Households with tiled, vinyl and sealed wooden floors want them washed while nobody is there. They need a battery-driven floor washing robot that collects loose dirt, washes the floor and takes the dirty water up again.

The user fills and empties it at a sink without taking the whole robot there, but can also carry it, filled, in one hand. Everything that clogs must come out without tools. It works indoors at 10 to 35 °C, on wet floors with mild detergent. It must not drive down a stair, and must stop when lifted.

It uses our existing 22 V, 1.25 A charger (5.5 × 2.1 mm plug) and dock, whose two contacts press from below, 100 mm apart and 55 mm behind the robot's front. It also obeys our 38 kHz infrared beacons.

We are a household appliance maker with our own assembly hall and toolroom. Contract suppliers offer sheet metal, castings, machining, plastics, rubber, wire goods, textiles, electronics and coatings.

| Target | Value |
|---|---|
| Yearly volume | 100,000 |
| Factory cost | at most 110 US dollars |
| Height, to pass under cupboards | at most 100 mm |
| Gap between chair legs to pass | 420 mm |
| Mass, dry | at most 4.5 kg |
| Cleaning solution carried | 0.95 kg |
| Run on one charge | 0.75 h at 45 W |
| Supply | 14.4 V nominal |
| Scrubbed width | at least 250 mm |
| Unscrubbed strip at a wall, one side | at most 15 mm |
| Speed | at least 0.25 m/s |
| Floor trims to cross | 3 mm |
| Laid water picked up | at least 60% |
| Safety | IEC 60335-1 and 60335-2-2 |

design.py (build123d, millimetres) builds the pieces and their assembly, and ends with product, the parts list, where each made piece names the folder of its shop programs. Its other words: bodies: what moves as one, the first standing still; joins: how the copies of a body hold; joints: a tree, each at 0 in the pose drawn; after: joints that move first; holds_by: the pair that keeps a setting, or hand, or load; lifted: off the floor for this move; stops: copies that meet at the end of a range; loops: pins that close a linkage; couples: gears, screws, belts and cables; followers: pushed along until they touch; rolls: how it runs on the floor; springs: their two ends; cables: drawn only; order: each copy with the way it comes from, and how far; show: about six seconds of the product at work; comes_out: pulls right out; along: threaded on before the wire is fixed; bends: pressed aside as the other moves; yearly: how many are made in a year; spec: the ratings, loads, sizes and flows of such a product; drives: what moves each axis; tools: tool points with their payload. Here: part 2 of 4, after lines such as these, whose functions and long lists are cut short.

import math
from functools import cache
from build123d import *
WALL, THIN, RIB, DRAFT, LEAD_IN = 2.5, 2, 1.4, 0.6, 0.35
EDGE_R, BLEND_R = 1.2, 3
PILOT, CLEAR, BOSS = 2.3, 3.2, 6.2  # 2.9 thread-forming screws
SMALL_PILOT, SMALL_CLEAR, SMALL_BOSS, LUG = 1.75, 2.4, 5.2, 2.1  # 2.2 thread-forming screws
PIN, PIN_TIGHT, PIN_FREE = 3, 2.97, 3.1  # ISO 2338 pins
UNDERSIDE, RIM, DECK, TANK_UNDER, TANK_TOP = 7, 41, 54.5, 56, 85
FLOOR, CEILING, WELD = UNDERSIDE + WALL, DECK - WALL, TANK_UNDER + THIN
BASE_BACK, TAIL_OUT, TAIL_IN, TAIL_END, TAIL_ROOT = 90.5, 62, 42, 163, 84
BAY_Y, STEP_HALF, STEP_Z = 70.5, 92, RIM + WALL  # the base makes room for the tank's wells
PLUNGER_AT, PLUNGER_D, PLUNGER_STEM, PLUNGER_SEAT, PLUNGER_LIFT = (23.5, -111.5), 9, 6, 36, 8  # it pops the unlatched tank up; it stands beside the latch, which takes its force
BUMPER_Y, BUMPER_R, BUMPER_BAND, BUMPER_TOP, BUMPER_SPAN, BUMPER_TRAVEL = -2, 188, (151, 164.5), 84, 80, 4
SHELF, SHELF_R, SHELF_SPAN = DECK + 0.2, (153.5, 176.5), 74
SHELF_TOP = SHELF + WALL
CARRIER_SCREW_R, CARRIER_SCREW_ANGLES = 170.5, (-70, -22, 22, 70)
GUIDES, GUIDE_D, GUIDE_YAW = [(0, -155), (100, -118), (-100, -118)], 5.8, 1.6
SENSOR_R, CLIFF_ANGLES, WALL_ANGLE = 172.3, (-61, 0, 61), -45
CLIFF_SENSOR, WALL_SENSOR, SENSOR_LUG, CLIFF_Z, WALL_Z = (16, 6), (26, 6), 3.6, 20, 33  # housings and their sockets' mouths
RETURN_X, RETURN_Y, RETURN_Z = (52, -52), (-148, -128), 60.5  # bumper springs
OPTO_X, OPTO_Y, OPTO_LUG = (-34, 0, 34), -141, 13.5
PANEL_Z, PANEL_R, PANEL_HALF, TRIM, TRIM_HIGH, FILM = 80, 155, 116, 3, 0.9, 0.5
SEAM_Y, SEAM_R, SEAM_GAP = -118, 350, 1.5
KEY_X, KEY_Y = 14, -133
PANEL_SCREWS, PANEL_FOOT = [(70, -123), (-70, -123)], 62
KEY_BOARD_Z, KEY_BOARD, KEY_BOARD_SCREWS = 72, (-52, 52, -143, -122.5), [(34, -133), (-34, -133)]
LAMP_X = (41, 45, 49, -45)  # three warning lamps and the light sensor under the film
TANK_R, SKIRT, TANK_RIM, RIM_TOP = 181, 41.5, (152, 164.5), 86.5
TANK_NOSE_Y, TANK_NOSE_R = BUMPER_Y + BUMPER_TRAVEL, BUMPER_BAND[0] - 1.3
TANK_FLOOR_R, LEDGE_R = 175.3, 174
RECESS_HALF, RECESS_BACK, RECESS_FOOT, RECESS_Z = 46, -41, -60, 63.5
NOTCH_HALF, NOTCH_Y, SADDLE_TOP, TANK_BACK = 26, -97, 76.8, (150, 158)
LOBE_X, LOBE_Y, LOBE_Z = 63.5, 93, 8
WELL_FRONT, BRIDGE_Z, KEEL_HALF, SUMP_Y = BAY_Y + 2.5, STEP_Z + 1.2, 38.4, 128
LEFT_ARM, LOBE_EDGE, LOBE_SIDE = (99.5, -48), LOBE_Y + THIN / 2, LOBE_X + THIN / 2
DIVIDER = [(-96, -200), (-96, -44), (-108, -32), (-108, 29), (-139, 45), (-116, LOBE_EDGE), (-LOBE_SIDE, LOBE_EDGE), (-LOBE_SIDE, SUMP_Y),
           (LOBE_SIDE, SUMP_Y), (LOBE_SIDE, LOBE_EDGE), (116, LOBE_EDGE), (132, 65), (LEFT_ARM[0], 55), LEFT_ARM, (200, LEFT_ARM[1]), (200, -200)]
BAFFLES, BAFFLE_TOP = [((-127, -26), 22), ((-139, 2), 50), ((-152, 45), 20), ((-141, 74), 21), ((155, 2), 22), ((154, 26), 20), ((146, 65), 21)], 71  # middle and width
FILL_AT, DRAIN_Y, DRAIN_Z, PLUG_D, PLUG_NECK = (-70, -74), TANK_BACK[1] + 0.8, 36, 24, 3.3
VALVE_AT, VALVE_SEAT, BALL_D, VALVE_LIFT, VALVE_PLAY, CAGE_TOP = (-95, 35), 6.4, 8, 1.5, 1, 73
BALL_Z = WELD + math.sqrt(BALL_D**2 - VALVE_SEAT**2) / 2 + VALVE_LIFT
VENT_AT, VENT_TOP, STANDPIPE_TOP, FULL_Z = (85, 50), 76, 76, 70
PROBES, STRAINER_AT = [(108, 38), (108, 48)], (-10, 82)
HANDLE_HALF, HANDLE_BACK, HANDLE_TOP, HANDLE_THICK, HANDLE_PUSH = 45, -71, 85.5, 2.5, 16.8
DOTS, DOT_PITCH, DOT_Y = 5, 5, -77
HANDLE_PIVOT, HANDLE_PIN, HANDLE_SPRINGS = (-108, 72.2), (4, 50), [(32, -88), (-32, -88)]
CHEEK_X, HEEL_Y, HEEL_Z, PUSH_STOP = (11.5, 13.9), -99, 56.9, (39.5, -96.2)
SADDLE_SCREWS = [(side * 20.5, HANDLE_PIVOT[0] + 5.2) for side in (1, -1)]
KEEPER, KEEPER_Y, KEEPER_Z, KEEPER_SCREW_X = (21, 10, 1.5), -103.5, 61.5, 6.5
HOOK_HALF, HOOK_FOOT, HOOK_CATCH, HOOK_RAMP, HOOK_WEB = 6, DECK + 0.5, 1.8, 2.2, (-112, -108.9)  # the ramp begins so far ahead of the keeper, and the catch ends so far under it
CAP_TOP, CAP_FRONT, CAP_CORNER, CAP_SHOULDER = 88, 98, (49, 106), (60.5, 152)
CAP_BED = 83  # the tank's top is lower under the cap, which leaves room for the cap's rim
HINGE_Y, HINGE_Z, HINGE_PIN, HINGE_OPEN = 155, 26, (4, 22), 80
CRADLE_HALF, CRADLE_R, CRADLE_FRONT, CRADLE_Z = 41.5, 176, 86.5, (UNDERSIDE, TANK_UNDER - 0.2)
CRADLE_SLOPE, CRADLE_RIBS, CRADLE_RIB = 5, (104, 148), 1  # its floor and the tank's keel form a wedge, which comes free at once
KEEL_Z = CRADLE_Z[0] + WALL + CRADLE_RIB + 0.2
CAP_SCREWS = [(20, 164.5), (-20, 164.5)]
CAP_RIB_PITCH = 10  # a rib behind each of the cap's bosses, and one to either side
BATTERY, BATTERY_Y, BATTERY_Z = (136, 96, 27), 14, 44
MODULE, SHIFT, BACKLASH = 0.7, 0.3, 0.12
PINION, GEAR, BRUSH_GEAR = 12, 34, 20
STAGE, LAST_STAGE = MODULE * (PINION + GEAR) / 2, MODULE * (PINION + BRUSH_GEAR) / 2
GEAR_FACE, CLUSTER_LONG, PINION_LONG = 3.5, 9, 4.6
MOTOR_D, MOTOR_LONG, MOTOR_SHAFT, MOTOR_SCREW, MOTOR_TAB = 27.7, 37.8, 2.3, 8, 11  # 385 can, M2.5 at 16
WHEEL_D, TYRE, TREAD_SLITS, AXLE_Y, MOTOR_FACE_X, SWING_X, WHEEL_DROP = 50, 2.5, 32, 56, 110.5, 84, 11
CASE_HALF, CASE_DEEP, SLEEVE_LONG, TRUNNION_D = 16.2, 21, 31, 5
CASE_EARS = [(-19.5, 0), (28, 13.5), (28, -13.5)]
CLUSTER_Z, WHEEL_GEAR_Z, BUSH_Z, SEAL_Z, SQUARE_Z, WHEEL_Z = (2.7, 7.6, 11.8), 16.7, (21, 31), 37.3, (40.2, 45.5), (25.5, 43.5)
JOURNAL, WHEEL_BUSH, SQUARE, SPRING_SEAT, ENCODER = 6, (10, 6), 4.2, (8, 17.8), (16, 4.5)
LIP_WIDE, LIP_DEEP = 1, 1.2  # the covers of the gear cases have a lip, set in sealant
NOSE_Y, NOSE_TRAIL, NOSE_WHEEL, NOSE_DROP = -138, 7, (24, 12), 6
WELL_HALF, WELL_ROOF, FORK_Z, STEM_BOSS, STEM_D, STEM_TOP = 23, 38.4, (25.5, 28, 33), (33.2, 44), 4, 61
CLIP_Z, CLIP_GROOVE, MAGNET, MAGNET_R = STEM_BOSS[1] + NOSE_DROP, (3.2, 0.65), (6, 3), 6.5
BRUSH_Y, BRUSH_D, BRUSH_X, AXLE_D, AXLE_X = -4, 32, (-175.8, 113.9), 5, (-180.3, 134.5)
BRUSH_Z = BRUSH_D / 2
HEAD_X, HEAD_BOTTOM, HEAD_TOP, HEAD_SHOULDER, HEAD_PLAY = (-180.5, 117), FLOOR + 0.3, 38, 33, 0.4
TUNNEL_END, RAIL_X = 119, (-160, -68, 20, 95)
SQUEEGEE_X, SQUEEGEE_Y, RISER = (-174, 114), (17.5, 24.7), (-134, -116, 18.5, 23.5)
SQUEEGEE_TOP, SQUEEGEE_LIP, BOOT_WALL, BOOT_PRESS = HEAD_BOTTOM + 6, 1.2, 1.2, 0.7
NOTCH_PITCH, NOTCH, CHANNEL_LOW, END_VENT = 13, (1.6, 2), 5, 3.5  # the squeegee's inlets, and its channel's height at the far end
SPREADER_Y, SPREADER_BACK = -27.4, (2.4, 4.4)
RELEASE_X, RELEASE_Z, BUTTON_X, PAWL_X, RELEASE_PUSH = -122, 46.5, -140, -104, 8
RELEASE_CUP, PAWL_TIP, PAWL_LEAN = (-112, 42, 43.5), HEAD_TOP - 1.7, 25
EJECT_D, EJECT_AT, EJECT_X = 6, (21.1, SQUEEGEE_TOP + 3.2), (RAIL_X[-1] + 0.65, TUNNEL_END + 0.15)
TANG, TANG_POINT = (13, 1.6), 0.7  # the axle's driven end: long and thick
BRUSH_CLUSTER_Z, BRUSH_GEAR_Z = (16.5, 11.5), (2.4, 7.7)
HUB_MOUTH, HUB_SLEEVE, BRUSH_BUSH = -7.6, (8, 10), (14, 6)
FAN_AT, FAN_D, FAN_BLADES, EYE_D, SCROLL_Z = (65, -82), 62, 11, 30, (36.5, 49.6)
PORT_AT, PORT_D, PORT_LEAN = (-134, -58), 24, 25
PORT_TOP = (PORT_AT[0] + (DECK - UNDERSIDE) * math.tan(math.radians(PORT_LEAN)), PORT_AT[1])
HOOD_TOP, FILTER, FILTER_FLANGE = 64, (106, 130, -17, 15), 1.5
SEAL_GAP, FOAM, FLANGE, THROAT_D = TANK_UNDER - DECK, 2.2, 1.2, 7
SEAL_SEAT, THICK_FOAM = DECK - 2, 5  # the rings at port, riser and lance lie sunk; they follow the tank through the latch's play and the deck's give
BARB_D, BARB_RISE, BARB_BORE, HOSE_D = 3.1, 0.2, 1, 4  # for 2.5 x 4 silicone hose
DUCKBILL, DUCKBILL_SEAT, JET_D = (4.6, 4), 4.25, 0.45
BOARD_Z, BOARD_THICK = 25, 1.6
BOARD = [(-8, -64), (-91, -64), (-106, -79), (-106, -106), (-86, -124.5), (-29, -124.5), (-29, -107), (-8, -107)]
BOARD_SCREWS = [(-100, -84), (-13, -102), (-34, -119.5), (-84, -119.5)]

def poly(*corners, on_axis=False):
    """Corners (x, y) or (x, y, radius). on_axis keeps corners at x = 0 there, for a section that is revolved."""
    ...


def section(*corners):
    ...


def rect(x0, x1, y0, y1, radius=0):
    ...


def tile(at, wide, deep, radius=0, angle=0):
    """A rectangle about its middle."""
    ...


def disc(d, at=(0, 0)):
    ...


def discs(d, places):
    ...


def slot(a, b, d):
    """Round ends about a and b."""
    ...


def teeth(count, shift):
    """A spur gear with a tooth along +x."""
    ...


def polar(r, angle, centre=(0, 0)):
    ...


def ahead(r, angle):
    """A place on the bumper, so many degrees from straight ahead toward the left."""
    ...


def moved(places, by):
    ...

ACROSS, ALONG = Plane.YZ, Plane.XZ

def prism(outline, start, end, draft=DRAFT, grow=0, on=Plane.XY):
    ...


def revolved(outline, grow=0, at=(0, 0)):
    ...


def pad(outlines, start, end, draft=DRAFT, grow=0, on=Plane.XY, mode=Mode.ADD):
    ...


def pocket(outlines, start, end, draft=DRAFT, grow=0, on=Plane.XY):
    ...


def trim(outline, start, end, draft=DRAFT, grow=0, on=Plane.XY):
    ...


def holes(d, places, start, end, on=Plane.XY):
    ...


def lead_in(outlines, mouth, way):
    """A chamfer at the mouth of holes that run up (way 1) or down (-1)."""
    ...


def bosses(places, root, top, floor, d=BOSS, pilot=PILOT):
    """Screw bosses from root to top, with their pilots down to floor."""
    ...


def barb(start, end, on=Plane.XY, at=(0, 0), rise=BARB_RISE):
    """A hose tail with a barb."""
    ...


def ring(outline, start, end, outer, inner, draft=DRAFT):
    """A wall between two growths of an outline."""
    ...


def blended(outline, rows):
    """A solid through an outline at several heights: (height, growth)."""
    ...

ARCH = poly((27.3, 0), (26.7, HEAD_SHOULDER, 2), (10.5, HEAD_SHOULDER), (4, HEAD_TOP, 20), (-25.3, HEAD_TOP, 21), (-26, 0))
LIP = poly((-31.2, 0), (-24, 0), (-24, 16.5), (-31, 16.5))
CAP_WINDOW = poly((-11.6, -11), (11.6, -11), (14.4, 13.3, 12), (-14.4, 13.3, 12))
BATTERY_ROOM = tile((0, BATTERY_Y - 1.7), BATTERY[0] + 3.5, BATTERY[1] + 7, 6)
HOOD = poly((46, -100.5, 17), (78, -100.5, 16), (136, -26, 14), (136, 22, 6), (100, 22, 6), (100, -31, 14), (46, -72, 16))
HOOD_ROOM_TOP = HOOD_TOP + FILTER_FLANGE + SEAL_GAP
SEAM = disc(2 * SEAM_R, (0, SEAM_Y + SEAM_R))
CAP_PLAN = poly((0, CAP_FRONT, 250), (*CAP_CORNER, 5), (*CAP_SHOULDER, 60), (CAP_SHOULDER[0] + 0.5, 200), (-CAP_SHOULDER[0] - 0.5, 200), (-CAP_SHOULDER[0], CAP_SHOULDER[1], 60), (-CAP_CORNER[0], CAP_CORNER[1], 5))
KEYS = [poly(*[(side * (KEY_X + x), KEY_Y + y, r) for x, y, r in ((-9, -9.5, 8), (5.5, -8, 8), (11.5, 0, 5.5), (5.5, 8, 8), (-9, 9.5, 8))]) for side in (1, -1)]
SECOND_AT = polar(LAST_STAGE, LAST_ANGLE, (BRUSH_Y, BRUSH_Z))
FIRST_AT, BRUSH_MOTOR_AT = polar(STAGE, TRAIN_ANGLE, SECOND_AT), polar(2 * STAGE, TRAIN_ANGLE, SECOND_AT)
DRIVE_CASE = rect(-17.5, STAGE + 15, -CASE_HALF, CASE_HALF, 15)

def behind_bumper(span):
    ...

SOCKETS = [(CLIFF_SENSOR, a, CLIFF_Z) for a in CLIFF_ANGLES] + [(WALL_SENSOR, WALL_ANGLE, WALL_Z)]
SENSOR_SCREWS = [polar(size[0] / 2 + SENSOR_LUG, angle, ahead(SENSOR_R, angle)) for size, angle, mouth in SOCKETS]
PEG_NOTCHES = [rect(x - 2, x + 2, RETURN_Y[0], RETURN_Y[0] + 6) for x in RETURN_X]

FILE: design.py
@cache
def make_bumper_carrier():
    centre = (0, BUMPER_Y)
    # The outer slots are wider, so that a knock on one side swings it and trips that side's switch first
    slots = [tile((x, y - BUMPER_TRAVEL / 2), GUIDE_D + 0.3 + GUIDE_YAW * bool(x), GUIDE_D + BUMPER_TRAVEL, GUIDE_D / 2) for x, y in GUIDES]
    with BuildPart() as part:
        pad(disc(2 * SHELF_R[1], centre), SHELF_TOP, CLIFF_Z + 1)
        pocket(disc(2 * (SHELF_R[1] - WALL) - 0.4, centre), SHELF, CLIFF_Z, -DRAFT)
        pocket(tile(ahead(SHELF_R[1], WALL_ANGLE), WALL_SENSOR[0] + 16, 14, angle=WALL_ANGLE), CLIFF_Z, WALL_Z + 1)
        pad([tile(ahead(SHELF_R[1] - 4.5, a), RIB, 5, angle=a) for a in (-54, -36, -29, -14, -7, 7, 14, 29, 36, 45, 54)], SHELF, CLIFF_Z + 4, 0.52, 0.15)
        pocket(disc(2 * SHELF_R[0], centre), SHELF, SHELF_TOP, 0)
        pocket(behind_bumper(SHELF_SPAN), 0, 60)
        pad(slots, SHELF, SHELF_TOP, 0, 3)
        pocket(slots, SHELF, SHELF_TOP, 0)
        for at, (size, angle, mouth) in zip(SENSOR_SCREWS, SOCKETS):
            pad(tile(ahead(SENSOR_R, angle), *size, 1, angle), SHELF_TOP, mouth, grow=1.75)
            pad(slot(ahead(SENSOR_R, angle), at, SMALL_BOSS + 0.2), mouth, SHELF + 1, -DRAFT)
            holes(SMALL_PILOT, [at], mouth, mouth + 5.5)
            pocket(disc(2.6, at), mouth + 7, SHELF_TOP, -DRAFT)
            pocket(tile(ahead(SENSOR_R, angle), *size, 1, angle), mouth, SHELF_TOP)
        holes(CLEAR, [ahead(CARRIER_SCREW_R, a) for a in CARRIER_SCREW_ANGLES], SHELF, SHELF_TOP)
        # Spring seats, and the vanes that dip into the optical switches
        pad([rect(x - 5, x + 5, RETURN_Y[0] - WALL, RETURN_Y[0]) for x in RETURN_X], SHELF_TOP, RETURN_Z + 4)
        pocket(PEG_NOTCHES, SHELF, SHELF_TOP, 0)
        pad([rect(x - 1.6, x + 1.6, RETURN_Y[0] - 1, RETURN_Y[0] + 3) for x in RETURN_X], RETURN_Z - 1.4, RETURN_Z + 1.4, 0)
        pad([rect(x - 0.9, x + 0.9, -157, OPTO_Y + 1.8) for x in OPTO_X[::2]], SHELF + 1.2, SHELF_TOP, 0)
        pad([rect(x - 0.9, x + 0.9, -157, OPTO_Y + 1.8) for x in OPTO_X[::2]], SHELF_TOP, DECK + 6)
    return part.part


# The control panel
def crescent(start, end, behind=0):
    with BuildPart() as part:
        pad(disc(2 * PANEL_R), start, end, 0)
        pocket(SEAM, start, end, 0, behind)
        trim(rect(-PANEL_HALF + 2 * behind, PANEL_HALF - 2 * behind, -200, 0), start, end, 0)
    return part.part


@cache
def make_panel():
    with BuildPart() as part:
        add(crescent(PANEL_Z - WALL, PANEL_Z))
        bead = poly((SEAM_R, PANEL_Z), (SEAM_R + TRIM, PANEL_Z), (SEAM_R + TRIM - 0.1, PANEL_Z + TRIM_HIGH, 0.7), (SEAM_R + 0.1, PANEL_Z + TRIM_HIGH, 0.7))
        add(revolved(bead, at=(0, SEAM_Y + SEAM_R)) & crescent(PANEL_Z - 1, PANEL_Z + 2))
        # Rear wall, screw wells and board bosses
        wall = prism(SEAM, PANEL_Z - WALL, DECK, grow=WALL) - prism(SEAM, PANEL_Z - WALL, DECK, -DRAFT)
        add(wall & prism(rect(-104, 104, -200, 0), PANEL_Z, DECK))
        pad(discs(9.8, PANEL_SCREWS), PANEL_FOOT, PANEL_Z - WALL, -DRAFT)
        pocket(discs(6.2, PANEL_SCREWS), PANEL_FOOT + WALL, PANEL_Z, -DRAFT)
        holes(CLEAR, PANEL_SCREWS, PANEL_FOOT, PANEL_FOOT + WALL)
        bosses(KEY_BOARD_SCREWS, PANEL_Z - WALL, KEY_BOARD_Z + BOARD_THICK, PANEL_Z - 0.9, SMALL_BOSS, SMALL_PILOT)
        pocket(KEYS, PANEL_Z - WALL, PANEL_Z, 0, 0.3)
        holes(2.5, [(x, KEY_Y) for x in LAMP_X], PANEL_Z - WALL, PANEL_Z)
    return part.part


def make_panel_film():
    with BuildPart() as part:
        add(crescent(0, FILM, TRIM + 0.1))
        pocket(KEYS, 0, FILM, 0, 0.15)
    return part.part


def make_keypad():
    board, under, plan = KEY_BOARD_Z + BOARD_THICK, PANEL_Z - WALL, tile((0, KEY_Y), 57, 21, 4)
    with BuildPart() as part:
        pad(plan, board, under, 0)
        pocket([tile((side * KEY_X, KEY_Y), 25, 18, 3) for side in (1, -1)], board, under - 0.8, 0)
        pad(KEYS, under, PANEL_Z + FILM, 0)
        # A bead seals against the panel
        add(prism(plan, under, under + 0.5, 3) - prism(plan, under, under + 0.5, -3, -0.9))
        pad(discs(4, [(KEY_X, KEY_Y), (-KEY_X, KEY_Y)]), under - 0.8, board + 1.8, 5)
    return part.part


def make_key_board():
    with BuildPart() as part:
        pad(rect(*KEY_BOARD), 0, BOARD_THICK, 0)
        holes(2.4, KEY_BOARD_SCREWS, 0, BOARD_THICK)
    return part.part


def make_main_board():
    with BuildPart() as part:
        pad(poly(*BOARD), 0, BOARD_THICK, 0)
        holes(CLEAR, BOARD_SCREWS, 0, BOARD_THICK)
    return part.part


# The tank
TANK_FLANK = (TANK_R - 1.1, 66.3, 68)
TANK_SECTION = section((0, SKIRT - 5), (TANK_R + 0.2, SKIRT - 5), TANK_FLANK, (TANK_RIM[1], RIM_TOP - 0.5, 2), (TANK_RIM[0], RIM_TOP, 1.5), (TANK_RIM[0] - 3, TANK_TOP, 2), (0, TANK_TOP))
TANK_SHOULDERS = poly((-200, -31), (-140, -20.5), (140, -20.5), (200, -31), (200, 200), (-200, 200))
TANK_NOTCH = rect(-NOTCH_HALF, NOTCH_HALF, -140, NOTCH_Y, 3)
GAP_HALF = CAP_SHOULDER[0] + 1.4
TANK_GAP = poly((-GAP_HALF, 220), (-GAP_HALF, TANK_BACK[0]), (-38, TANK_BACK[1]), (38, TANK_BACK[1]), (GAP_HALF, TANK_BACK[0]), (GAP_HALF, 220))
RECESS_STEPS = [(rect(side * x, side * 70, -150, y), z) for side in (1, -1) for x, y, z in ((NOTCH_HALF - 3, NOTCH_Y + 2.5, SADDLE_TOP), (38, -50, HOOD_ROOM_TOP + THIN + WALL + 0.3))]
CLEAN_SIDE = poly(*DIVIDER)


def recess_plan(back, half):
    return poly((-half, -140), (half, -140), (half, back - 8, 13), (0, back + 1.5, 130), (-half, back - 8, 13))


def recess(grow):
    """The handle's recess: steep sides, a sloping back and a rounded edge. Steps under the paddle carry its pin and clear the hood."""
    floor, top = recess_plan(RECESS_FOOT, RECESS_HALF - 0.5), recess_plan(RECESS_BACK - 1.5, RECESS_HALF)
    edge = [(TANK_TOP - 1.5 - grow, grow), (95, grow + 0.2)] if grow else [(TANK_TOP - 1.5, 0), (TANK_TOP - 0.8, 0.4), (TANK_TOP - 0.25, 1.1), (TANK_TOP + 0.05, 2.2), (95, 2.4)]
    rise = Solid.make_loft([floor(grow).moved(Pos(0, 0, RECESS_Z - grow)), *[top(out).moved(Pos(0, 0, z)) for z, out in edge]], ruled=True)
    return rise - [prism(step, z - grow, 50, -DRAFT, -grow) for step, z in RECESS_STEPS]


def tank_nose(start, end, inset=0, edge=0):
    def drum(r, y):
        lean = (end - start) * math.tan(math.radians(DRAFT))
        return revolved(section((0, start), (r, start), (r - lean, end, edge) if edge else (r - lean, end), (0, end)), at=(0, y))

    return drum(TANK_NOSE_R - inset, TANK_NOSE_Y) & drum(SEAM_R - SEAM_GAP - inset, SEAM_Y + SEAM_R)


@cache
def tank_form(inset):
    """The tank's outside, or what lies so far inside it."""
    with BuildPart() as part:
        add(revolved(TANK_SECTION, -inset))
        trim(TANK_SHOULDERS, 30, 95, grow=-inset)
        if not inset:
            fillet([edge for edge in part.edges() if edge.bounding_box().max.Y < 0 and edge.center().Z > SKIRT - 3], EDGE_R)
        pocket(CAP_PLAN, CAP_BED - inset, 95, -DRAFT, 0.5 + inset)
        add(tank_nose(WELD - bool(inset), TANK_TOP - inset, inset, 0 if inset else 1.5) & prism(rect(-200, 200, -200, -10), 30, 95, 0))
        add(recess(inset), mode=Mode.SUBTRACT)
        pocket(TANK_NOTCH, SADDLE_TOP + 1, WELD - 2, -DRAFT, inset)
        pocket(TANK_GAP, 30, 95, -DRAFT, inset - 0.3)
    return part.part


def battery_hump(grow):
    return prism(BATTERY_ROOM, TANK_UNDER, BATTERY_Z + BATTERY[2] + 1 + grow, 2, grow)


def hood_hump(grow):
    return prism(HOOD, TANK_UNDER, HOOD_ROOM_TOP + grow, 2, 2.2 + grow)


def seam_ramps(half):
    """The divider's seam climbs the hood's hump on slopes, which the weld can press."""
    (x, y), top = LEFT_ARM, HOOD_ROOM_TOP + THIN
    along = prism(poly((20, WELD - 1), (43, WELD - 1), (43, WELD), (27, top), (20, top)), 0, 200, 0, on=ACROSS)
    across = prism(poly((118, WELD - 1), (137.3, WELD - 1), (137.3, WELD), (125.3, top), (118, top)), 0, 200, 0, on=ALONG)
    return [ramp & prism(wall, top + 1, WELD - 2, -DRAFT) for ramp, wall in ((along, rect(x - half, x + half, 0, 60)), (across, rect(100, 150, y - half, y + half)))]

@cache
def make_tank_top():
    (pivot_y, pivot_z), r = HANDLE_PIVOT, HANDLE_PIN[0] / 2 + 0.05
    with BuildPart() as part:
        add(tank_form(0))
        pocket(disc(400), 20, SKIRT, 0)
        # A bead round the hinge cap, blended into the flat
        bead = blended(CAP_PLAN, [(TANK_TOP - 1, 7), (TANK_TOP + 0.1, 5.6), (TANK_TOP + 0.4, 4.3), (RIM_TOP - 0.85, 3.4), (RIM_TOP - 0.6, 2.2)]) - prism(CAP_PLAN, CAP_BED - 1, 95, -DRAFT, 0.5)
        add(bead & prism(disc(2 * TANK_RIM[0] + 2), 70, 95, 0))
        # The room inside, with a ledge for the weld
        add(tank_form(WALL) & prism(disc(2 * LEDGE_R), WELD - 2, 95), mode=Mode.SUBTRACT)
        add(revolved(TANK_SECTION, -WALL) & prism(disc(400), 20, WELD, 0), mode=Mode.SUBTRACT)
        # Divider between the dirty and the clean side, and a wall that keeps waves and foam from the fan's intake
        divider = ring(CLEAN_SIDE, WELD, 90, 0.8, -0.8, -DRAFT) - [hood_hump(THIN), *seam_ramps(2)]
        guard = prism(rect(LEFT_ARM[0], FILTER[1] + 8, FILTER[3] + 6, FILTER[3] + 6 + RIB), HOOD_ROOM_TOP + THIN + 0.3, 90, -DRAFT)
        add([wall & tank_form(WALL / 2) for wall in (divider, guard)])
        # The handle's pin lies under two saddles on the tank's walls, kept by screws from below
        for side, at in zip((1, -1), SADDLE_SCREWS):
            inner, outer = side * (CHEEK_X[1] + 0.3), side * (NOTCH_HALF + 1)
            pad(rect(inner, outer, pivot_y - r - WALL, NOTCH_Y - 2.4), pivot_z + r, SADDLE_TOP, 0)
            pad(rect(inner, outer, pivot_y - r - WALL, pivot_y - r), pivot_z + r, pivot_z - 0.8, 0)
            pad(disc(BOSS, at), pivot_z + r, pivot_z - r + 0.05)
        pocket(rect(-NOTCH_HALF, NOTCH_HALF, pivot_y - r, pivot_y + r), pivot_z + r, pivot_z - 3, 0)
        holes(PILOT, SADDLE_SCREWS, pivot_z - 3, SADDLE_TOP)
        # The paddle's stops and its springs' pegs
        push = math.radians(HANDLE_PUSH)
        stop = pivot_z + (HANDLE_TOP - HANDLE_THICK + 0.1 - pivot_z - (PUSH_STOP[1] + 1 - pivot_y) * math.sin(push)) / math.cos(push)
        pad([tile((side * PUSH_STOP[0], PUSH_STOP[1]), 8, THIN) for side in (1, -1)], SADDLE_TOP, stop)
        pad(discs(4, HANDLE_SPRINGS), RECESS_Z, RECESS_Z + 4, 3)
    return part.part


def lobe(side, inset):
    plan = poly((side * LOBE_X, LOBE_Y, 5), (side * 200, LOBE_Y), (side * 200, 200), (side * LOBE_X, 200))
    return prism(plan, WELD, LOBE_Z + inset, 1, -inset) & prism(disc(2 * TANK_FLOOR_R), WELD, LOBE_Z + inset, 1, -inset) & prism(rect(-143, 143, 0, 200), WELD, LOBE_Z + inset, 1, -inset)


def over_slope(z):
    """What lies above a floor that is level up to the cradle's tongue and rises behind it."""
    return prism(poly((60, z), (CRADLE_FRONT, z), (200, z + (200 - CRADLE_FRONT) * math.tan(math.radians(CRADLE_SLOPE))), (200, 70), (60, 70)), -60, 60, 0, on=ACROSS)


def keel(inset):
    """The well between the lobes: it bridges the base's arms and reaches down into the cradle."""
    half = [(STEP_HALF - 1.5, WELL_FRONT, 4), (STEP_HALF - 1.5, 105), (72, 105), (72, 145.5), (37, TANK_BACK[1])]
    bridge = prism(poly(*half, *[(-x, *rest) for x, *rest in half[::-1]]), WELD, BRIDGE_Z + inset, 1, -inset)
    return bridge + (prism(rect(-KEEL_HALF, KEEL_HALF, WELL_FRONT, TANK_BACK[1], 5), WELD, 5, 1, -inset) & over_slope(KEEL_Z + inset))


def debris_pipe(grow):
    return revolved(section((0, TANK_UNDER), (PORT_D / 2 - 2.5 + grow, TANK_UNDER), (THROAT_D / 2 + grow, STANDPIPE_TOP), (0, STANDPIPE_TOP)), at=PORT_TOP)


@cache
def make_tank_bottom():
    sump = keel(THIN) & prism(CLEAN_SIDE, WELD, 5, 1, -THIN / 2)
    trough = keel(THIN) & prism(rect(-80, 80, SUMP_Y + THIN / 2, 200), WELD, 5, 1)
    with BuildPart() as part:
        pad(disc(2 * TANK_FLOOR_R), WELD, TANK_UNDER, 1)
        trim(TANK_SHOULDERS, TANK_UNDER, WELD, 0, -0.3)
        add(tank_nose(TANK_UNDER, WELD))
        pocket([TANK_NOTCH, TANK_GAP], TANK_UNDER, WELD, 0, 0.2)
        # The handle's heels bear on the floor's edge, and the plunger on a tab
        pad([rect(side * (CHEEK_X[0] - 0.5), side * (CHEEK_X[1] + 1.5), HEEL_Y, NOTCH_Y + 1) for side in (1, -1)], TANK_UNDER, WELD, 0)
        pad(tile((PLUNGER_AT[0] + 2, PLUNGER_AT[1]), 11, 7, 2), TANK_UNDER, WELD, 0)
        # The front of the keel is the clean side's sump; its rear is a trough that joins the dirty lobes
        add([lobe(1, 0), lobe(-1, 0), keel(0), battery_hump(THIN), hood_hump(THIN), *seam_ramps(THIN / 2)])
        add([lobe(1, THIN), lobe(-1, THIN), sump, trough, battery_hump(0), hood_hump(0)], mode=Mode.SUBTRACT)
        # Ribs in the hump hold the battery on its contacts
        pad([tile((side * 45, BATTERY_Y), THIN, 60) for side in (1, -1)], BATTERY_Z + BATTERY[2] + 1, BATTERY_Z + BATTERY[2] + 0.3, 3)
        # Tongues locate the top and the valve's cage for welding; baffles across the way of travel break the surge at a bump
        add(ring(disc(2 * LEDGE_R), WELD, WELD + 2, -0.15, -1.65, 3) & prism(rect(-200, 200, -12, 90), WELD, WELD + 2))
        add(ring(disc(BALL_D, VALVE_AT), WELD, WELD + 1, 3.8, 2.4, 3))
        pad([tile(at, wide, RIB) for at, wide in BAFFLES], BAFFLE_TOP, WELD, -DRAFT)
        # The air ports end in standpipes ahead of the dirty wells, so they stay dry as the tank swings up and hangs by its handle.
        # The debris pipe's throat holds the tank's vacuum above the squeegee's lift.
        pad(rect(*RISER, 2), WELD, STANDPIPE_TOP, grow=THIN)
        pocket(rect(*RISER, 2), TANK_UNDER, STANDPIPE_TOP, -DRAFT)
        add(debris_pipe(THIN))
        add(debris_pipe(0), mode=Mode.SUBTRACT)
        pad(rect(*FILTER, 3), HOOD_ROOM_TOP + THIN, STANDPIPE_TOP + 1, grow=THIN)
        pocket(rect(*FILTER, 3), HOOD_ROOM_TOP, STANDPIPE_TOP + 1, -DRAFT)
        # Hanging by its handle, the tank has the filling neck at the top and the drain at the bottom
        pad(disc(PLUG_D + 4, FILL_AT), WELD, TANK_UNDER + PLUG_NECK)
        holes(PLUG_D, [FILL_AT], TANK_UNDER, TANK_UNDER + PLUG_NECK)
        lead_in(disc(PLUG_D, FILL_AT), TANK_UNDER, 1)
        pad(disc(PLUG_D + 8, (0, DRAIN_Z)), -DRAIN_Y, -TANK_BACK[1] + 1.5, 0, on=ALONG)
        holes(PLUG_D, [(0, DRAIN_Z)], -DRAIN_Y, -DRAIN_Y + 5, ALONG)
        # Vent, probes, valve and strainer
        pad(disc(7.6, VENT_AT), WELD, VENT_TOP)
        pocket(disc(3.2, VENT_AT), VENT_TOP, WELD)
        holes(2.8, [VENT_AT], TANK_UNDER, WELD)
        holes(DUCKBILL_SEAT, [VENT_AT], VENT_TOP - 1, VENT_TOP)
        pad(discs(5, PROBES), FULL_Z, WELD, -DRAFT)
        holes(2.06, PROBES, TANK_UNDER, FULL_Z)
        holes(VALVE_SEAT, [VALVE_AT], TANK_UNDER, WELD)
        pad(disc(11, STRAINER_AT), KEEL_Z + THIN - 0.5, KEEL_Z + THIN + 2.5)
        holes(8.1, [STRAINER_AT], KEEL_Z + THIN, KEEL_Z + THIN + 2.5)
    return part.part


def make_tank_plug():
    r, neck = PLUG_D / 2, PLUG_NECK
    with BuildPart() as part:
        pad([disc(PLUG_D + 8), slot((0, 0), (0, 18), 10)], -1.2, 0, 0)
        # The neck squeezes it, and a bead springs out behind the neck
        add(revolved(section((0, 0), (r + 0.45, 0), (r + 0.35, neck), (r + 0.8, neck + 0.5), (r - 0.3, neck + 2.2), (0, neck + 2.2))))
        pocket(disc(PLUG_D - 4), neck + 2.2, 0.8, 1)
    return part.part


CAGE_BARB = CAGE_TOP - WELD - 5


def make_valve_cage():
    high = CAGE_TOP - WELD
    with BuildPart() as part:
        for end in (0, high):
            pad(disc(BALL_D + 4.8), CAGE_BARB, end)
        barb(-5, -12, ALONG, (0, CAGE_BARB))
        pocket(disc(BALL_D + 0.6), 0, high - THIN)
        pad(disc(3.4), high - THIN, BALL_Z + BALL_D / 2 + VALVE_PLAY - WELD, 3)
        holes(BARB_BORE, [(0, CAGE_BARB)], -3, -12, ALONG)
    return part.part


def gasket(opening, land, thick):
    with BuildPart() as part:
        pad(opening, 0, thick, 0, land)
        pocket(opening, 0, thick, 0)
    return part.part


def make_riser_seal():
    return gasket(rect(*RISER, 2), 4, THICK_FOAM)


def make_port_seal():
    return gasket(disc(PORT_D - 1), 4, THICK_FOAM)


def make_fan_seal():
    return gasket(disc(EYE_D + 4.4), 4, FOAM)


def make_filter_seal():
    return gasket(rect(*FILTER, 3), 3.5, FOAM)


def make_lance_seal():
    return gasket(disc(VALVE_SEAT), 4, THICK_FOAM)


@cache
def make_handle():
    pivot_z = HANDLE_PIVOT[1]
    under, front, edge = HANDLE_TOP - HANDLE_THICK, SEAM_R - SEAM_GAP + 0.6, KEEPER_Y - KEEPER[1] / 2
    # The paddle's section turns down at the front and follows the seam
    paddle = poly((front - 60, under + 0.8), (front - WALL - 0.2, under - 0.2, 2), (front - WALL, PANEL_Z), (front, PANEL_Z), (front - 0.2, HANDLE_TOP, 4.8), (front - 60, HANDLE_TOP))
    plan = poly((-HANDLE_HALF, -130), (HANDLE_HALF, -130), (HANDLE_HALF, HANDLE_BACK - 5, 9), (0, HANDLE_BACK + 1, 230), (-HANDLE_HALF, HANDLE_BACK - 5, 9))
    with BuildPart() as part:
        add(revolved(paddle, at=(0, SEAM_Y + SEAM_R)))
        add(blended(plan, [(70, 0.2), (HANDLE_TOP - 1, 0), (HANDLE_TOP - 0.35, -0.35), (HANDLE_TOP + 0.05, -1.2)]), mode=Mode.INTERSECT)
        dot = section((0, HANDLE_TOP - 0.5), (1.4, HANDLE_TOP - 0.5), (1.1, HANDLE_TOP + 0.9, 1), (0, HANDLE_TOP + 0.9))
        add([revolved(dot, at=((k - (DOTS - 1) / 2) * DOT_PITCH, DOT_Y)) for k in range(DOTS)])
        # Two cheeks carry the robot from the paddle to the pin; their heels, far below it, take the moment
        cheek = poly((HOOK_WEB[0] - 1.15, under + 1), (HOOK_WEB[0] - 1, pivot_z - 3), (HOOK_WEB[0], HOOK_FOOT), (edge, HOOK_FOOT), (HEEL_Y - 0.05, HEEL_Z), (HEEL_Y + 0.2, under - 10), (-80, under + 0.3), (-80, under + 1))
        for side in (1, -1):
            add(prism(rect(side * CHEEK_X[0], side * CHEEK_X[1], -130, -70), pivot_z, under + 1, -0.52) & prism(cheek, -20, 20, 0, on=ACROSS))
            add(prism(rect(side * CHEEK_X[0], side * CHEEK_X[1], -130, -70), pivot_z, HOOK_FOOT, 0.52) & prism(cheek, -20, 20, 0, on=ACROSS))
        # A web between them carries the hook: a steep ramp below a square catch
        hook = poly((HOOK_WEB[0] + 0.3, HOOK_FOOT), (edge - HOOK_RAMP, HOOK_FOOT), (edge + HOOK_CATCH, KEEPER_Z - 0.7), (edge + HOOK_CATCH, KEEPER_Z - 0.1), (HOOK_WEB[0] + 0.3, KEEPER_Z - 0.1))
        web = poly((HOOK_WEB[0], under + 0.5), (HOOK_WEB[0] + 0.3, HOOK_FOOT), (edge - HOOK_RAMP, HOOK_FOOT), (HOOK_WEB[1], KEEPER_Z - 3), (HOOK_WEB[1] + 0.25, under + 0.5))
        pad(web, -CHEEK_X[0] - 1, CHEEK_X[0] + 1, 0, on=ACROSS)
        pad(hook, -HOOK_HALF, HOOK_HALF, 0, on=ACROSS)
        pad(discs(3.4, HANDLE_SPRINGS), under + 0.8, under - 1.5, 3)
        holes(HANDLE_PIN[0] + 0.1, [HANDLE_PIVOT], -20, 20, ACROSS)
    return part.part


def make_keeper():
    with BuildPart() as part:
        pad(tile((0, 0), *KEEPER[:2], 1.5), 0, KEEPER[2], 0)
        holes(SMALL_CLEAR, [(KEEPER_SCREW_X, 0), (-KEEPER_SCREW_X, 0)], 0, KEEPER[2])
    return part.part


# The tank's hinge
CAP_SECTION = section((0, SKIRT - 5), (TANK_R + 0.7, SKIRT - 5), (TANK_FLANK[0] + 0.7, TANK_FLANK[1] + 1, 60), (TANK_RIM[1] + 0.8, CAP_TOP, 7), (0, CAP_TOP))
CAP_EDGE = [(SKIRT - 1, 1.5), (CAP_TOP - 2.5, 0.2), (CAP_TOP - 1.3, -0.2), (CAP_TOP - 0.5, -0.9), (CAP_TOP + 0.1, -2.4)]  # the rounded rim: height, growth
CAP_CUTS = [(poly((-80, 60), (80, 60), (80, TANK_BACK[0] - 4), (38, TANK_BACK[1] + 2), (-38, TANK_BACK[1] + 2), (-80, TANK_BACK[0] - 4)), CAP_BED + 0.2), (rect(-80, 80, 60, TAIL_END + 4.6), TANK_UNDER + 1)]


def cap_form(inset):
    return revolved(CAP_SECTION, -inset) & prism(CAP_PLAN, SKIRT - bool(inset), 95, grow=0.5 - inset)


@cache
def make_hinge_cap():
    with BuildPart() as part:
        add(cap_form(0))
        add(blended(CAP_PLAN, CAP_EDGE), mode=Mode.INTERSECT)
        add(cap_form(WALL), mode=Mode.SUBTRACT)
        for outline, top in CAP_CUTS:
            pocket(outline, top, SKIRT - 1, -DRAFT)
        # Bosses for the cradle. Ribs stand on its rear wall behind the screws, and take the moment when the tank levers on the cap
        ribs = [(x + k * CAP_RIB_PITCH, y) for x, y in CAP_SCREWS for k in (-1, 0, 1)]
        add([prism(rect(x - RIB / 2, x + RIB / 2, y, 190), CRADLE_Z[1], CAP_TOP, -0.52, -0.1) & cap_form(1) for x, y in ribs])
        add([prism(disc(BOSS, at), CRADLE_Z[1], CAP_TOP, -DRAFT) & cap_form(1) for at in CAP_SCREWS])
        pocket(discs(PILOT + 0.2, CAP_SCREWS), CRADLE_Z[1], CAP_TOP - 4.5, 0.5)
    return part.part


def cradle_form(inset):
    plan = poly((-CRADLE_HALF, CRADLE_FRONT, 39), (CRADLE_HALF, CRADLE_FRONT, 39), (CRADLE_HALF, 200), (-CRADLE_HALF, 200))
    return prism(plan, CRADLE_Z[1], CRADLE_Z[0], grow=-inset) & prism(disc(2 * CRADLE_R), CRADLE_Z[1], CRADLE_Z[0], grow=-inset) & over_slope(CRADLE_Z[0] + inset)


CRADLE_DRAIN = slot((0, 116), (0, 166), 7)
# A scoop: open in front for the tank's keel, and low at the sides for the tank's bridge
CRADLE_MOUTH = poly((60, 70), (60, UNDERSIDE + WALL + 0.2), (CRADLE_FRONT, UNDERSIDE + WALL + 0.2), (124, UNDERSIDE + WALL + 3.5), (140, RIM), (TANK_BACK[1] + 0.5, RIM), (TANK_BACK[1] + 1, 70))


@cache
def make_cradle():
    bottom, top = CRADLE_Z
    with BuildPart() as part:
        add(cradle_form(0))
        add(cradle_form(WALL), mode=Mode.SUBTRACT)
        pocket(CRADLE_MOUTH, -50, 50, 0, on=ACROSS)
        # The keel rests on two ribs; a slot drains the floor
        add([(prism(tile((0, y), 100, THIN), 25, bottom, -DRAFT) & cradle_form(1)) - over_slope(bottom + WALL + CRADLE_RIB) for y in CRADLE_RIBS])
        # Posts for the cap, each tied to the rear wall by a web
        add([prism(disc(10, at), top, bottom, -DRAFT) & cradle_form(1) for at in CAP_SCREWS])
        add([prism(rect(x - RIB / 2, x + RIB / 2, y, 190), top, bottom, -DRAFT) & cradle_form(1) for x, y in CAP_SCREWS])
        pocket(CRADLE_DRAIN, bottom, HINGE_Z)
        pocket(discs(6.4, CAP_SCREWS), top - WALL, bottom, -DRAFT)
        holes(CLEAR, CAP_SCREWS, top - WALL, top)
        # Wings that meet the tail arms when the tank is up
        pad([rect(side * (CRADLE_HALF - 1.5), side * 49, TAIL_END + 3, TAIL_END + 5.5) for side in (1, -1)], top, HINGE_Z + 5.7)
        holes(HINGE_PIN[0] + 0.1, [(HINGE_Y, HINGE_Z)], -50, 50, ACROSS)
    return part.part


# Gears
def make_pinion():
    with BuildPart() as part:
        pad(teeth(PINION, SHIFT), 0, PINION_LONG, 0)
        holes(MOTOR_SHAFT - 0.06, [(0, 0)], 0, PINION_LONG)
        lead_in(disc(MOTOR_SHAFT), 0, 1)
    return part.part


def make_cluster_gear():
    with BuildPart() as part:
        pad(teeth(GEAR, -SHIFT), 0, GEAR_FACE, 0)
        add(revolved(poly((2.8, 0), (9, 0), (8.8, 1.2), (3, 1.2))), mode=Mode.SUBTRACT)
        pad(teeth(PINION, SHIFT), GEAR_FACE, CLUSTER_LONG, 0)
        holes(PIN_FREE, [(0, 0)], 0, CLUSTER_LONG)
        pocket(disc(PIN_FREE + 0.8), CLUSTER_LONG, CLUSTER_LONG - 1.5, 8)
    return part.part


def make_wheel_gear():
    with BuildPart() as part:
        pad(teeth(GEAR, -SHIFT), WHEEL_GEAR_Z, WHEEL_GEAR_Z + 4, 0)
        add(revolved(poly((5.5, WHEEL_GEAR_Z), (9, WHEEL_GEAR_Z), (8.8, WHEEL_GEAR_Z + 1.5), (5.7, WHEEL_GEAR_Z + 1.5))), mode=Mode.SUBTRACT)
        holes(JOURNAL - 0.08, [(0, 0)], WHEEL_GEAR_Z, WHEEL_GEAR_Z + 4)
        lead_in(disc(JOURNAL), WHEEL_GEAR_Z + 4, -1)
    return part.part


AXLE_GROOVE = SQUARE_Z[1] + 0.05
AXLE_PROFILE = [(PIN / 2 - 0.3, CLUSTER_Z[1] + 0.1), (PIN / 2, CLUSTER_Z[1] + 0.4), (PIN / 2, WHEEL_GEAR_Z), (JOURNAL / 2 - 0.01, WHEEL_GEAR_Z + 0.6), (JOURNAL / 2 - 0.01, SQUARE_Z[1] - 0.2),
                (2, SQUARE_Z[1] - 0.2), (2, AXLE_GROOVE + 1.5), (1.7, AXLE_GROOVE + 1.8)]


def make_wheel_axle():
    """A stub for the middle cluster gear, a knurl for the wheel gear, the ground journal, a square for the wheel and a groove for its clip."""
    with BuildPart() as part:
        add(revolved(section((0, AXLE_PROFILE[0][1]), *AXLE_PROFILE, (0, AXLE_PROFILE[-1][1]))))
        add(ring(tile((0, 0), SQUARE, SQUARE), *SQUARE_Z, 2, 0, 0), mode=Mode.SUBTRACT)
        add(ring(disc(CLIP_GROOVE[0]), AXLE_GROOVE, AXLE_GROOVE + CLIP_GROOVE[1], 2, 0, 0), mode=Mode.SUBTRACT)
    return part.part


def make_brush_gear():
    """Its hub has a blind slot for the axle's tang. The slot's sides rise to points, which turn the tang into line."""
    (under, top), bore = BRUSH_GEAR_Z, disc(AXLE_D + 0.4)
    gables = [prism(poly((side * 0.15, HUB_MOUTH), (side * 3, HUB_MOUTH), (side * 3, HUB_MOUTH + 4.5)), -3, 3, 0, on=ACROSS) for side in (1, -1)]
    with BuildPart() as part:
        pad(teeth(BRUSH_GEAR, -SHIFT), under, top, 0)
        # A straight seat carries the sleeve where the bush bears on it
        pad(disc(HUB_SLEEVE[0] + 0.1), under, HUB_MOUTH + 4.8, 0)
        pad(disc(HUB_SLEEVE[0] - 0.1), HUB_MOUTH + 4.8, HUB_MOUTH, 1)
        room = prism(bore, HUB_MOUTH, top - THIN, 0.52)
        add([cut & room for cut in (prism(tile((0, 0), TANG[1] + 0.3, 8), HUB_MOUTH, top - THIN, 0.52), *gables)], mode=Mode.SUBTRACT)
        pocket(bore, HUB_MOUTH, HUB_MOUTH + 1.6, 50, 0.3)
    return part.part


# Wheel module
MOTOR_SCREWS = [(0, MOTOR_SCREW), (0, -MOTOR_SCREW)]
TRUNNION_Z = SWING_X - MOTOR_FACE_X
DRIVE_EARS = [slot((x, y), (0.8 * x, 0.8 * y), SMALL_BOSS + 0.2) for x, y in CASE_EARS]


@cache
def make_drive_housing():
    lug_x, lug_z = SPRING_SEAT
    with BuildPart() as part:
        pad(DRIVE_CASE, CASE_DEEP, 0)
        pad(DRIVE_EARS, CASE_DEEP, CASE_DEEP - 7.5)
        pad(tile((lug_x, 0), 3, 2 * CASE_HALF + 4), CASE_DEEP, 2 * lug_z - CASE_DEEP)
        pad(tile((0, 0), 34.4, 31.8, 15), 0, -SLEEVE_LONG)
        pad(disc(TRUNNION_D, (0, TRUNNION_Z)), 15, 21.5, on=ACROSS)
        pad(disc(TRUNNION_D, (0, TRUNNION_Z)), -15, -21.5, on=ACROSS)
        pocket(DRIVE_CASE, CASE_DEEP, THIN, grow=-THIN)
        pocket(DRIVE_CASE, CASE_DEEP, CASE_DEEP - LIP_DEEP, 0, LIP_WIDE - THIN)
        pocket(disc(MOTOR_D + 0.3), 0, -SLEEVE_LONG, -DRAFT)
        lead_in(disc(MOTOR_D + 0.9), -SLEEVE_LONG, 1)
        pad(disc(6, (STAGE, 0)), THIN, CLUSTER_Z[0] - 0.1)
        holes(PIN + 0.05, [(STAGE, 0)], 0.9, CLUSTER_Z[0])
        lead_in(disc(PIN, (STAGE, 0)), CLUSTER_Z[0] - 0.1, -1)
        holes(10.1, [(0, 0)], 0, THIN)
        holes(2.7, MOTOR_SCREWS, 0, THIN)
        holes(SMALL_PILOT, CASE_EARS, CASE_DEEP - 6, CASE_DEEP)
        holes(1.8, [(0, TRUNNION_Z)], 16, 21.5, ACROSS)
        holes(1.8, [(0, TRUNNION_Z)], -16, -21.5, ACROSS)
    return part.part


def make_drive_cover():
    top, nose = CASE_DEEP + THIN, SQUARE_Z[0] - 0.3
    with BuildPart() as part:
        pad([DRIVE_CASE, *DRIVE_EARS], CASE_DEEP, top, 0)
        add(ring(DRIVE_CASE, CASE_DEEP, CASE_DEEP - LIP_DEEP + 0.1, LIP_WIDE - THIN - 0.05, -THIN - 0.1, 0))
        pad(disc(WHEEL_BUSH[0] + 4.8), top, nose)
        pad(slot((6, 0), (STAGE, 0), 6), top, top + 2)
        # Two bushes, each against a shoulder, and the seal
        for z in BUSH_Z:
            holes(WHEEL_BUSH[0] - 0.08, [(0, 0)], z, z + WHEEL_BUSH[1])
        pocket(disc(WHEEL_BUSH[0] - 1.4), BUSH_Z[0] + WHEEL_BUSH[1], BUSH_Z[1], 3)
        pocket(disc(WHEEL_BUSH[0] - 0.08), BUSH_Z[1] + WHEEL_BUSH[1] - 1.5, nose, -0.52)
        lead_in(disc(WHEEL_BUSH[0]), nose, -1)
        lead_in(disc(WHEEL_BUSH[0]), CASE_DEEP, 1)
        holes(PIN + 0.05, [(STAGE, 0)], CASE_DEEP, top + 0.4)
        lead_in(disc(PIN, (STAGE, 0)), CASE_DEEP, 1)
        holes(SMALL_CLEAR, CASE_EARS, CASE_DEEP, top)
    return part.part


def make_wheel():
    inner, outer = WHEEL_Z
    web, socket = outer - WALL, tile((0, 0), SQUARE + 0.06, SQUARE + 0.06)
    with BuildPart() as part:
        pad(disc(WHEEL_D - 2 * TYRE), inner, outer)
        pocket(disc(WHEEL_D - 2 * TYRE - 2 * THIN), inner, web)
        pad([tile(polar(14.5, a), 13, 1.3, angle=a) for a in range(30, 360, 60)], web, web - 3)
        pad(disc(10.5), web, SQUARE_Z[0], 3)
        pad(disc(10.5), outer, SQUARE_Z[1], 3)
        pocket(socket, *SQUARE_Z, 0)
        lead_in(socket, SQUARE_Z[0], 1)
    return part.part


def make_tyre():
    inner, outer = WHEEL_Z
    with BuildPart() as part:
        pad(disc(WHEEL_D), inner, outer, 0)
        pocket(disc(WHEEL_D - 2 * TYRE + 0.04), inner, outer)
        pocket([tile(polar(WHEEL_D / 2, 360 * (k + 0.5) / TREAD_SLITS), 2, 1, angle=360 * (k + 0.5) / TREAD_SLITS) for k in range(TREAD_SLITS)], inner, outer, 0)
    return part.part


# Nose wheel
NOSE_AXLE = (NOSE_TRAIL, NOSE_WHEEL[0] / 2)


def make_nose_fork():
    under, top, hub = FORK_Z
    half = NOSE_WHEEL[1] / 2 + 0.3
    with BuildPart() as part:
        pad(rect(-half - WALL, half + WALL, -6, NOSE_TRAIL + 5), top, 7)
        trim(poly((-7, top), (-6, under - 2), (NOSE_TRAIL - 3, 7.5, 3), (NOSE_TRAIL + 4.2, 7.5, 3), (NOSE_TRAIL + 6, top)), -10, 10, 0, on=ACROSS)
        pocket(rect(-half, half, -10, 20), under, 6, -DRAFT, -0.1)
        pad(disc(8.6), top, hub)
        holes(STEM_D - 0.04, [(0, 0)], under, hub)
        lead_in(disc(STEM_D), hub, -1)
        holes(PIN_FREE, [NOSE_AXLE], -10, 10, ACROSS)
    return part.part


def make_nose_wheel():
    r, half = NOSE_WHEEL[0] / 2, NOSE_WHEEL[1] / 2
    side = [(PIN_TIGHT / 2, half), (3.3, half), (3.5, 1.2), (r - 2.6, 1.2), (r - 2.4, half), (r - 0.9, half)]
    with BuildPart() as part:
        add(revolved(poly(*side, (r, 1), (r, -1), *[(x, -z) for x, z in side[::-1]])))
        pad(disc(MAGNET[0] + 2.2, (MAGNET_R, 0)), 1, 1 + MAGNET[1], 3)
        holes(MAGNET[0] + 0.1, [(MAGNET_R, 0)], 1, 1 + MAGNET[1])
    return part.part


def make_nose_stem():
    long, groove, r = STEM_TOP - FORK_Z[0], CLIP_Z - FORK_Z[0], STEM_D / 2
    root, wide = CLIP_GROOVE[0] / 2, CLIP_GROOVE[1]
    with BuildPart() as part:
        # The groove takes a DIN 6799 clip, size 3.2
        add(revolved(section((0, 0), (r - 0.3, 0), (r, 0.3), (r, groove), (root, groove), (root, groove + wide), (r, groove + wide), (r, long - 0.3), (r - 0.3, long), (0, long))))
    return part.part


# Cleaning head
HEAD_PLAN = poly((HEAD_X[0] + 6, -33), (HEAD_X[1], -33), (HEAD_X[1], 29), (HEAD_X[0] + 5.5, 29), (HEAD_X[0], 18.5), (HEAD_X[0], -25.5))
EJECT_WINDOW, EJECT_TOP = tile((HEAD_X[1] - 1, EJECT_AT[0]), 4.4, EJECT_D + 0.7), EJECT_AT[1] + EJECT_D / 2
EJECT_PEG = (EJECT_X[0] - 0.5, EJECT_X[0] + 2.9)
SPRING_WINDOW = rect(EJECT_X[0], EJECT_PEG[1] + 0.3, EJECT_AT[0] - 2.4, EJECT_AT[0] + 2.4)
BRUSH_PLANE = Plane((0, BRUSH_Y, BRUSH_Z), x_dir=(0, 1, 0), z_dir=(1, 0, 0))


def head_form(inset):
    return prism(ARCH, -190, 130, 0, -inset, ACROSS) & prism(HEAD_PLAN, HEAD_BOTTOM - bool(inset), 45, grow=-inset)

@cache
def make_head():
    with BuildPart() as part:
        add(head_form(0))
        add(prism(LIP, -190, 130, 0, on=ACROSS) & prism(HEAD_PLAN, HEAD_BOTTOM, 45))
        add(head_form(WALL), mode=Mode.SUBTRACT)
        pad(rect(HEAD_X[0], HEAD_X[0] + WALL, -25.5, 18.5), HEAD_BOTTOM, UNDERSIDE, 0)
        # The wall between brush and squeegee, the suction outlet and the pawl's blind pocket
        add(prism(rect(-190, 130, SQUEEGEE_Y[0] - 1.8, SQUEEGEE_Y[0]), HEAD_BOTTOM, HEAD_SHOULDER, -DRAFT) & head_form(1))
        # Cross walls stand on the squeegee's roof, and two of them hold its neck
        walls = [RISER[0] - 0.9, RISER[1] + 0.9, *RAIL_X]
        pad([rect(x - 0.6, x + 0.6, SQUEEGEE_Y[0] - 0.8, SQUEEGEE_Y[1] + 0.8) for x in walls], SQUEEGEE_TOP, HEAD_SHOULDER - 1.5, -DRAFT)
        pocket(rect(RISER[0] + 1, RISER[1] - 1, *RISER[2:], 2), HEAD_SHOULDER - 4, HEAD_SHOULDER + 1, 0, -0.2)
        pad(rect(PAWL_X - 7, PAWL_X + 4, BRUSH_Y - 5.5, BRUSH_Y + 5.5), HEAD_TOP - 1.5, PAWL_TIP - 2.5, 3)
        lean = math.tan(math.radians(PAWL_LEAN))
        pocket(poly((PAWL_X - 5.2, HEAD_TOP + 1), (PAWL_X - 5, PAWL_TIP - 0.5), (PAWL_X + 1 - 0.5 * lean, PAWL_TIP - 0.5), (PAWL_X + 1 + (HEAD_TOP + 1 - PAWL_TIP) * lean, HEAD_TOP + 1)), -BRUSH_Y - 3.5, -BRUSH_Y + 3.5, 0, on=ALONG)
        # The spreader's groove, and the bed of the spring that ejects the head: it is pressed on a peg, below a window
        pocket(rect(SQUEEGEE_X[0] - 0.2, SQUEEGEE_X[1] + 0.2, SPREADER_Y - SPREADER_BACK[0] / 2, SPREADER_Y + SPREADER_BACK[0] / 2), HEAD_BOTTOM, HEAD_BOTTOM + SPREADER_BACK[1], 0.52)
        pad(rect(EJECT_PEG[1] + 2, HEAD_X[1] - 1, EJECT_AT[0] - 0.6, EJECT_AT[0] + 0.6), EJECT_TOP, HEAD_SHOULDER - 1.5, -DRAFT)
        pocket(SPRING_WINDOW, EJECT_AT[1], HEAD_SHOULDER + 1, -DRAFT)
        pad(disc(EJECT_D - 2 * SPRINGS["Eject spring"][0] + 0.1, EJECT_AT), *EJECT_PEG, 0, on=ACROSS)
        pocket(EJECT_WINDOW, HEAD_BOTTOM, EJECT_TOP)
        for end in HEAD_X:
            pocket(CAP_WINDOW, end - 3.5, end + 3.5, 0, on=BRUSH_PLANE)
    return part.part


def make_brush_cap():
    with BuildPart() as part:
        pad(CAP_WINDOW, 0, -2.8, 0, 0.04)
        pad(CAP_WINDOW, 0, 1.5, 0, 2)
        trim(rect(-20, 20, UNDERSIDE - BRUSH_Z, 20), 1.5, -3)
        add(prism(poly((-9.5, -6.8), (9.5, -6.8), (11.6, 10.8, 9), (-11.6, 10.8, 9)), 1.5, -0.8) - prism(disc(9.4), -0.8, 1.5), mode=Mode.SUBTRACT)
        add(ring(disc(14), -2.8, -2.4, 0.5, -0.5, 10), mode=Mode.SUBTRACT)
        holes(AXLE_D + 0.1, [(0, 0)], -3, 1.5)
    return part.part


AXLE_LONG = AXLE_X[1] - AXLE_X[0]


def make_brush_axle():
    root, half = AXLE_LONG - TANG[0], TANG[1] / 2
    with BuildPart() as part:
        pad(disc(AXLE_D), 0, AXLE_LONG, 0, on=ACROSS)
        chamfer(part.edges().filter_by(GeomType.CIRCLE), LEAD_IN)
        # The driven end is a tang with a chisel point
        for side in (1, -1):
            flank = [(root, AXLE_D), (root, half), (AXLE_LONG - TANG_POINT, half), (AXLE_LONG, half - TANG_POINT), (AXLE_LONG, AXLE_D)]
            pocket(poly(*[(x, side * y) for x, y in flank]), -AXLE_D, AXLE_D, 0)
    return part.part


def make_squeegee():
    (x0, x1), (y0, y1), roof = SQUEEGEE_X, SQUEEGEE_Y, SQUEEGEE_TOP - THIN
    plan, neck = poly((x0 - 4.2, y0), (x1 + 0.5, y0), (x1 + 0.5, y1), (x0 - 0.4, y1)), rect(*RISER[:2], y0 + 0.2, y1 - 0.3)
    # The channel grows toward the neck as it gathers air, so that the speed stays up all along it
    falls = [(x0 - 9, CHANNEL_LOW + 1), (RISER[0], roof), (RISER[1], roof), (x1 + 5, CHANNEL_LOW)]
    inside = prism(plan, 0, SQUEEGEE_TOP, 0, -SQUEEGEE_LIP)
    with BuildPart() as part:
        pad(plan, 0, SQUEEGEE_TOP, 0)
        add(inside & prism(poly((x0 - 9, -1), *falls, (x1 + 5, -1)), -y1, -y0, 0, on=ALONG), mode=Mode.SUBTRACT)
        add(inside & prism(poly((RISER[1] + 30, SQUEEGEE_TOP + 1), (RISER[1] + 30, SQUEEGEE_TOP - 1), (x1 + 5, CHANNEL_LOW + THIN), (x1 + 5, SQUEEGEE_TOP + 1)), -y1, -y0, 0, on=ALONG), mode=Mode.SUBTRACT)
        pocket(rect(x0, RISER[0] - 18, y0 + SQUEEGEE_LIP, y1 - SQUEEGEE_LIP), SQUEEGEE_TOP, roof - 1, 0)
        pad(neck, SQUEEGEE_TOP, HEAD_SHOULDER - WALL, 0)
        pocket(neck, roof - 1, HEAD_SHOULDER, 0, -1.1)
        # Beads round the neck and along the sides hold it in the head, from which it pulls out for cleaning
        add(blended(neck, [(HEAD_SHOULDER - 7, 0), (HEAD_SHOULDER - 6.2, 0.55), (HEAD_SHOULDER - 5, 0.55), (HEAD_SHOULDER - 4, 0)]) - prism(neck, roof, HEAD_SHOULDER, 0, -1))
        for y, way in ((y0, -1), (y1, 1)):
            pad(poly((y, HEAD_BOTTOM + 2), (y + way * 0.3, HEAD_BOTTOM + 2.5), (y + way * 0.3, HEAD_BOTTOM + 3.5), (y, HEAD_BOTTOM + 4.5)), x0 + 5, x1 - 5, 0, on=ACROSS)
        # Water comes in by notches in the front lip, and air by a vent at each end
        pocket([rect(x, x + NOTCH[0], y0 - 1, y0 + 2) for x in range(x0 + 4, x1 - 6, NOTCH_PITCH)], 0, NOTCH[1], 0)
        pocket(rect(x1 - 2, x1 + 1, y0 + SQUEEGEE_LIP, y1 - SQUEEGEE_LIP), 0, END_VENT, 0)
        pocket(rect(x0 - 6, x0 + 1, y0 + SQUEEGEE_LIP, y0 + SQUEEGEE_LIP + END_VENT), 0, NOTCH[1] + 0.5, 0)
    return part.part


def make_release_lever():
    button, pawl, top = BUTTON_X - RELEASE_X, PAWL_X - RELEASE_X, DECK + 0.8 - RELEASE_Z
    cup, (foot, seat), tip = (RELEASE_CUP[0] - RELEASE_X, 0), [z - RELEASE_Z for z in RELEASE_CUP[1:]], PAWL_TIP - RELEASE_Z
    with BuildPart() as part:
        pad(rect(button, pawl + 2, -4, 4), -1.5, 1.5, 0)
        pad(disc(14, (button, 0)), -1.5, top)
        pocket(disc(10.4, (button, 0)), -1.5, top - THIN)
        pad(disc(3), -6.8, 6.8, 0, on=ALONG)
        # The spring stands in a cup and presses the lever into its seats
        pad(disc(9.6, cup), 0, 1.5, 0)
        pad(disc(9.6, cup), 0, foot)
        pocket(disc(6.8, cup), seat, 1.5, -3)
        # The pawl has a lead-in for the head, and a catch that lies square to the pivot
        shape = poly((pawl - 2, 0), (pawl - 1.9, tip + 2.7), (pawl + 0.3, tip), (pawl + 0.9, tip), (pawl + 1.9, tip + 1 / math.tan(math.radians(PAWL_LEAN))), (pawl + 2, 0))
        add(prism(shape, -4, 4, 0, on=ALONG) & prism(rect(0, 30, -3, 3), 0, tip))
    return part.part


# Brush drive
IDLER_PIN, IDLER_PINS = 16, [(FIRST_AT, 2.1), (SECOND_AT, -1)]  # they lie in blind holes of case and cover
BRUSH_MOTOR_SCREWS = moved(MOTOR_SCREWS, BRUSH_MOTOR_AT)
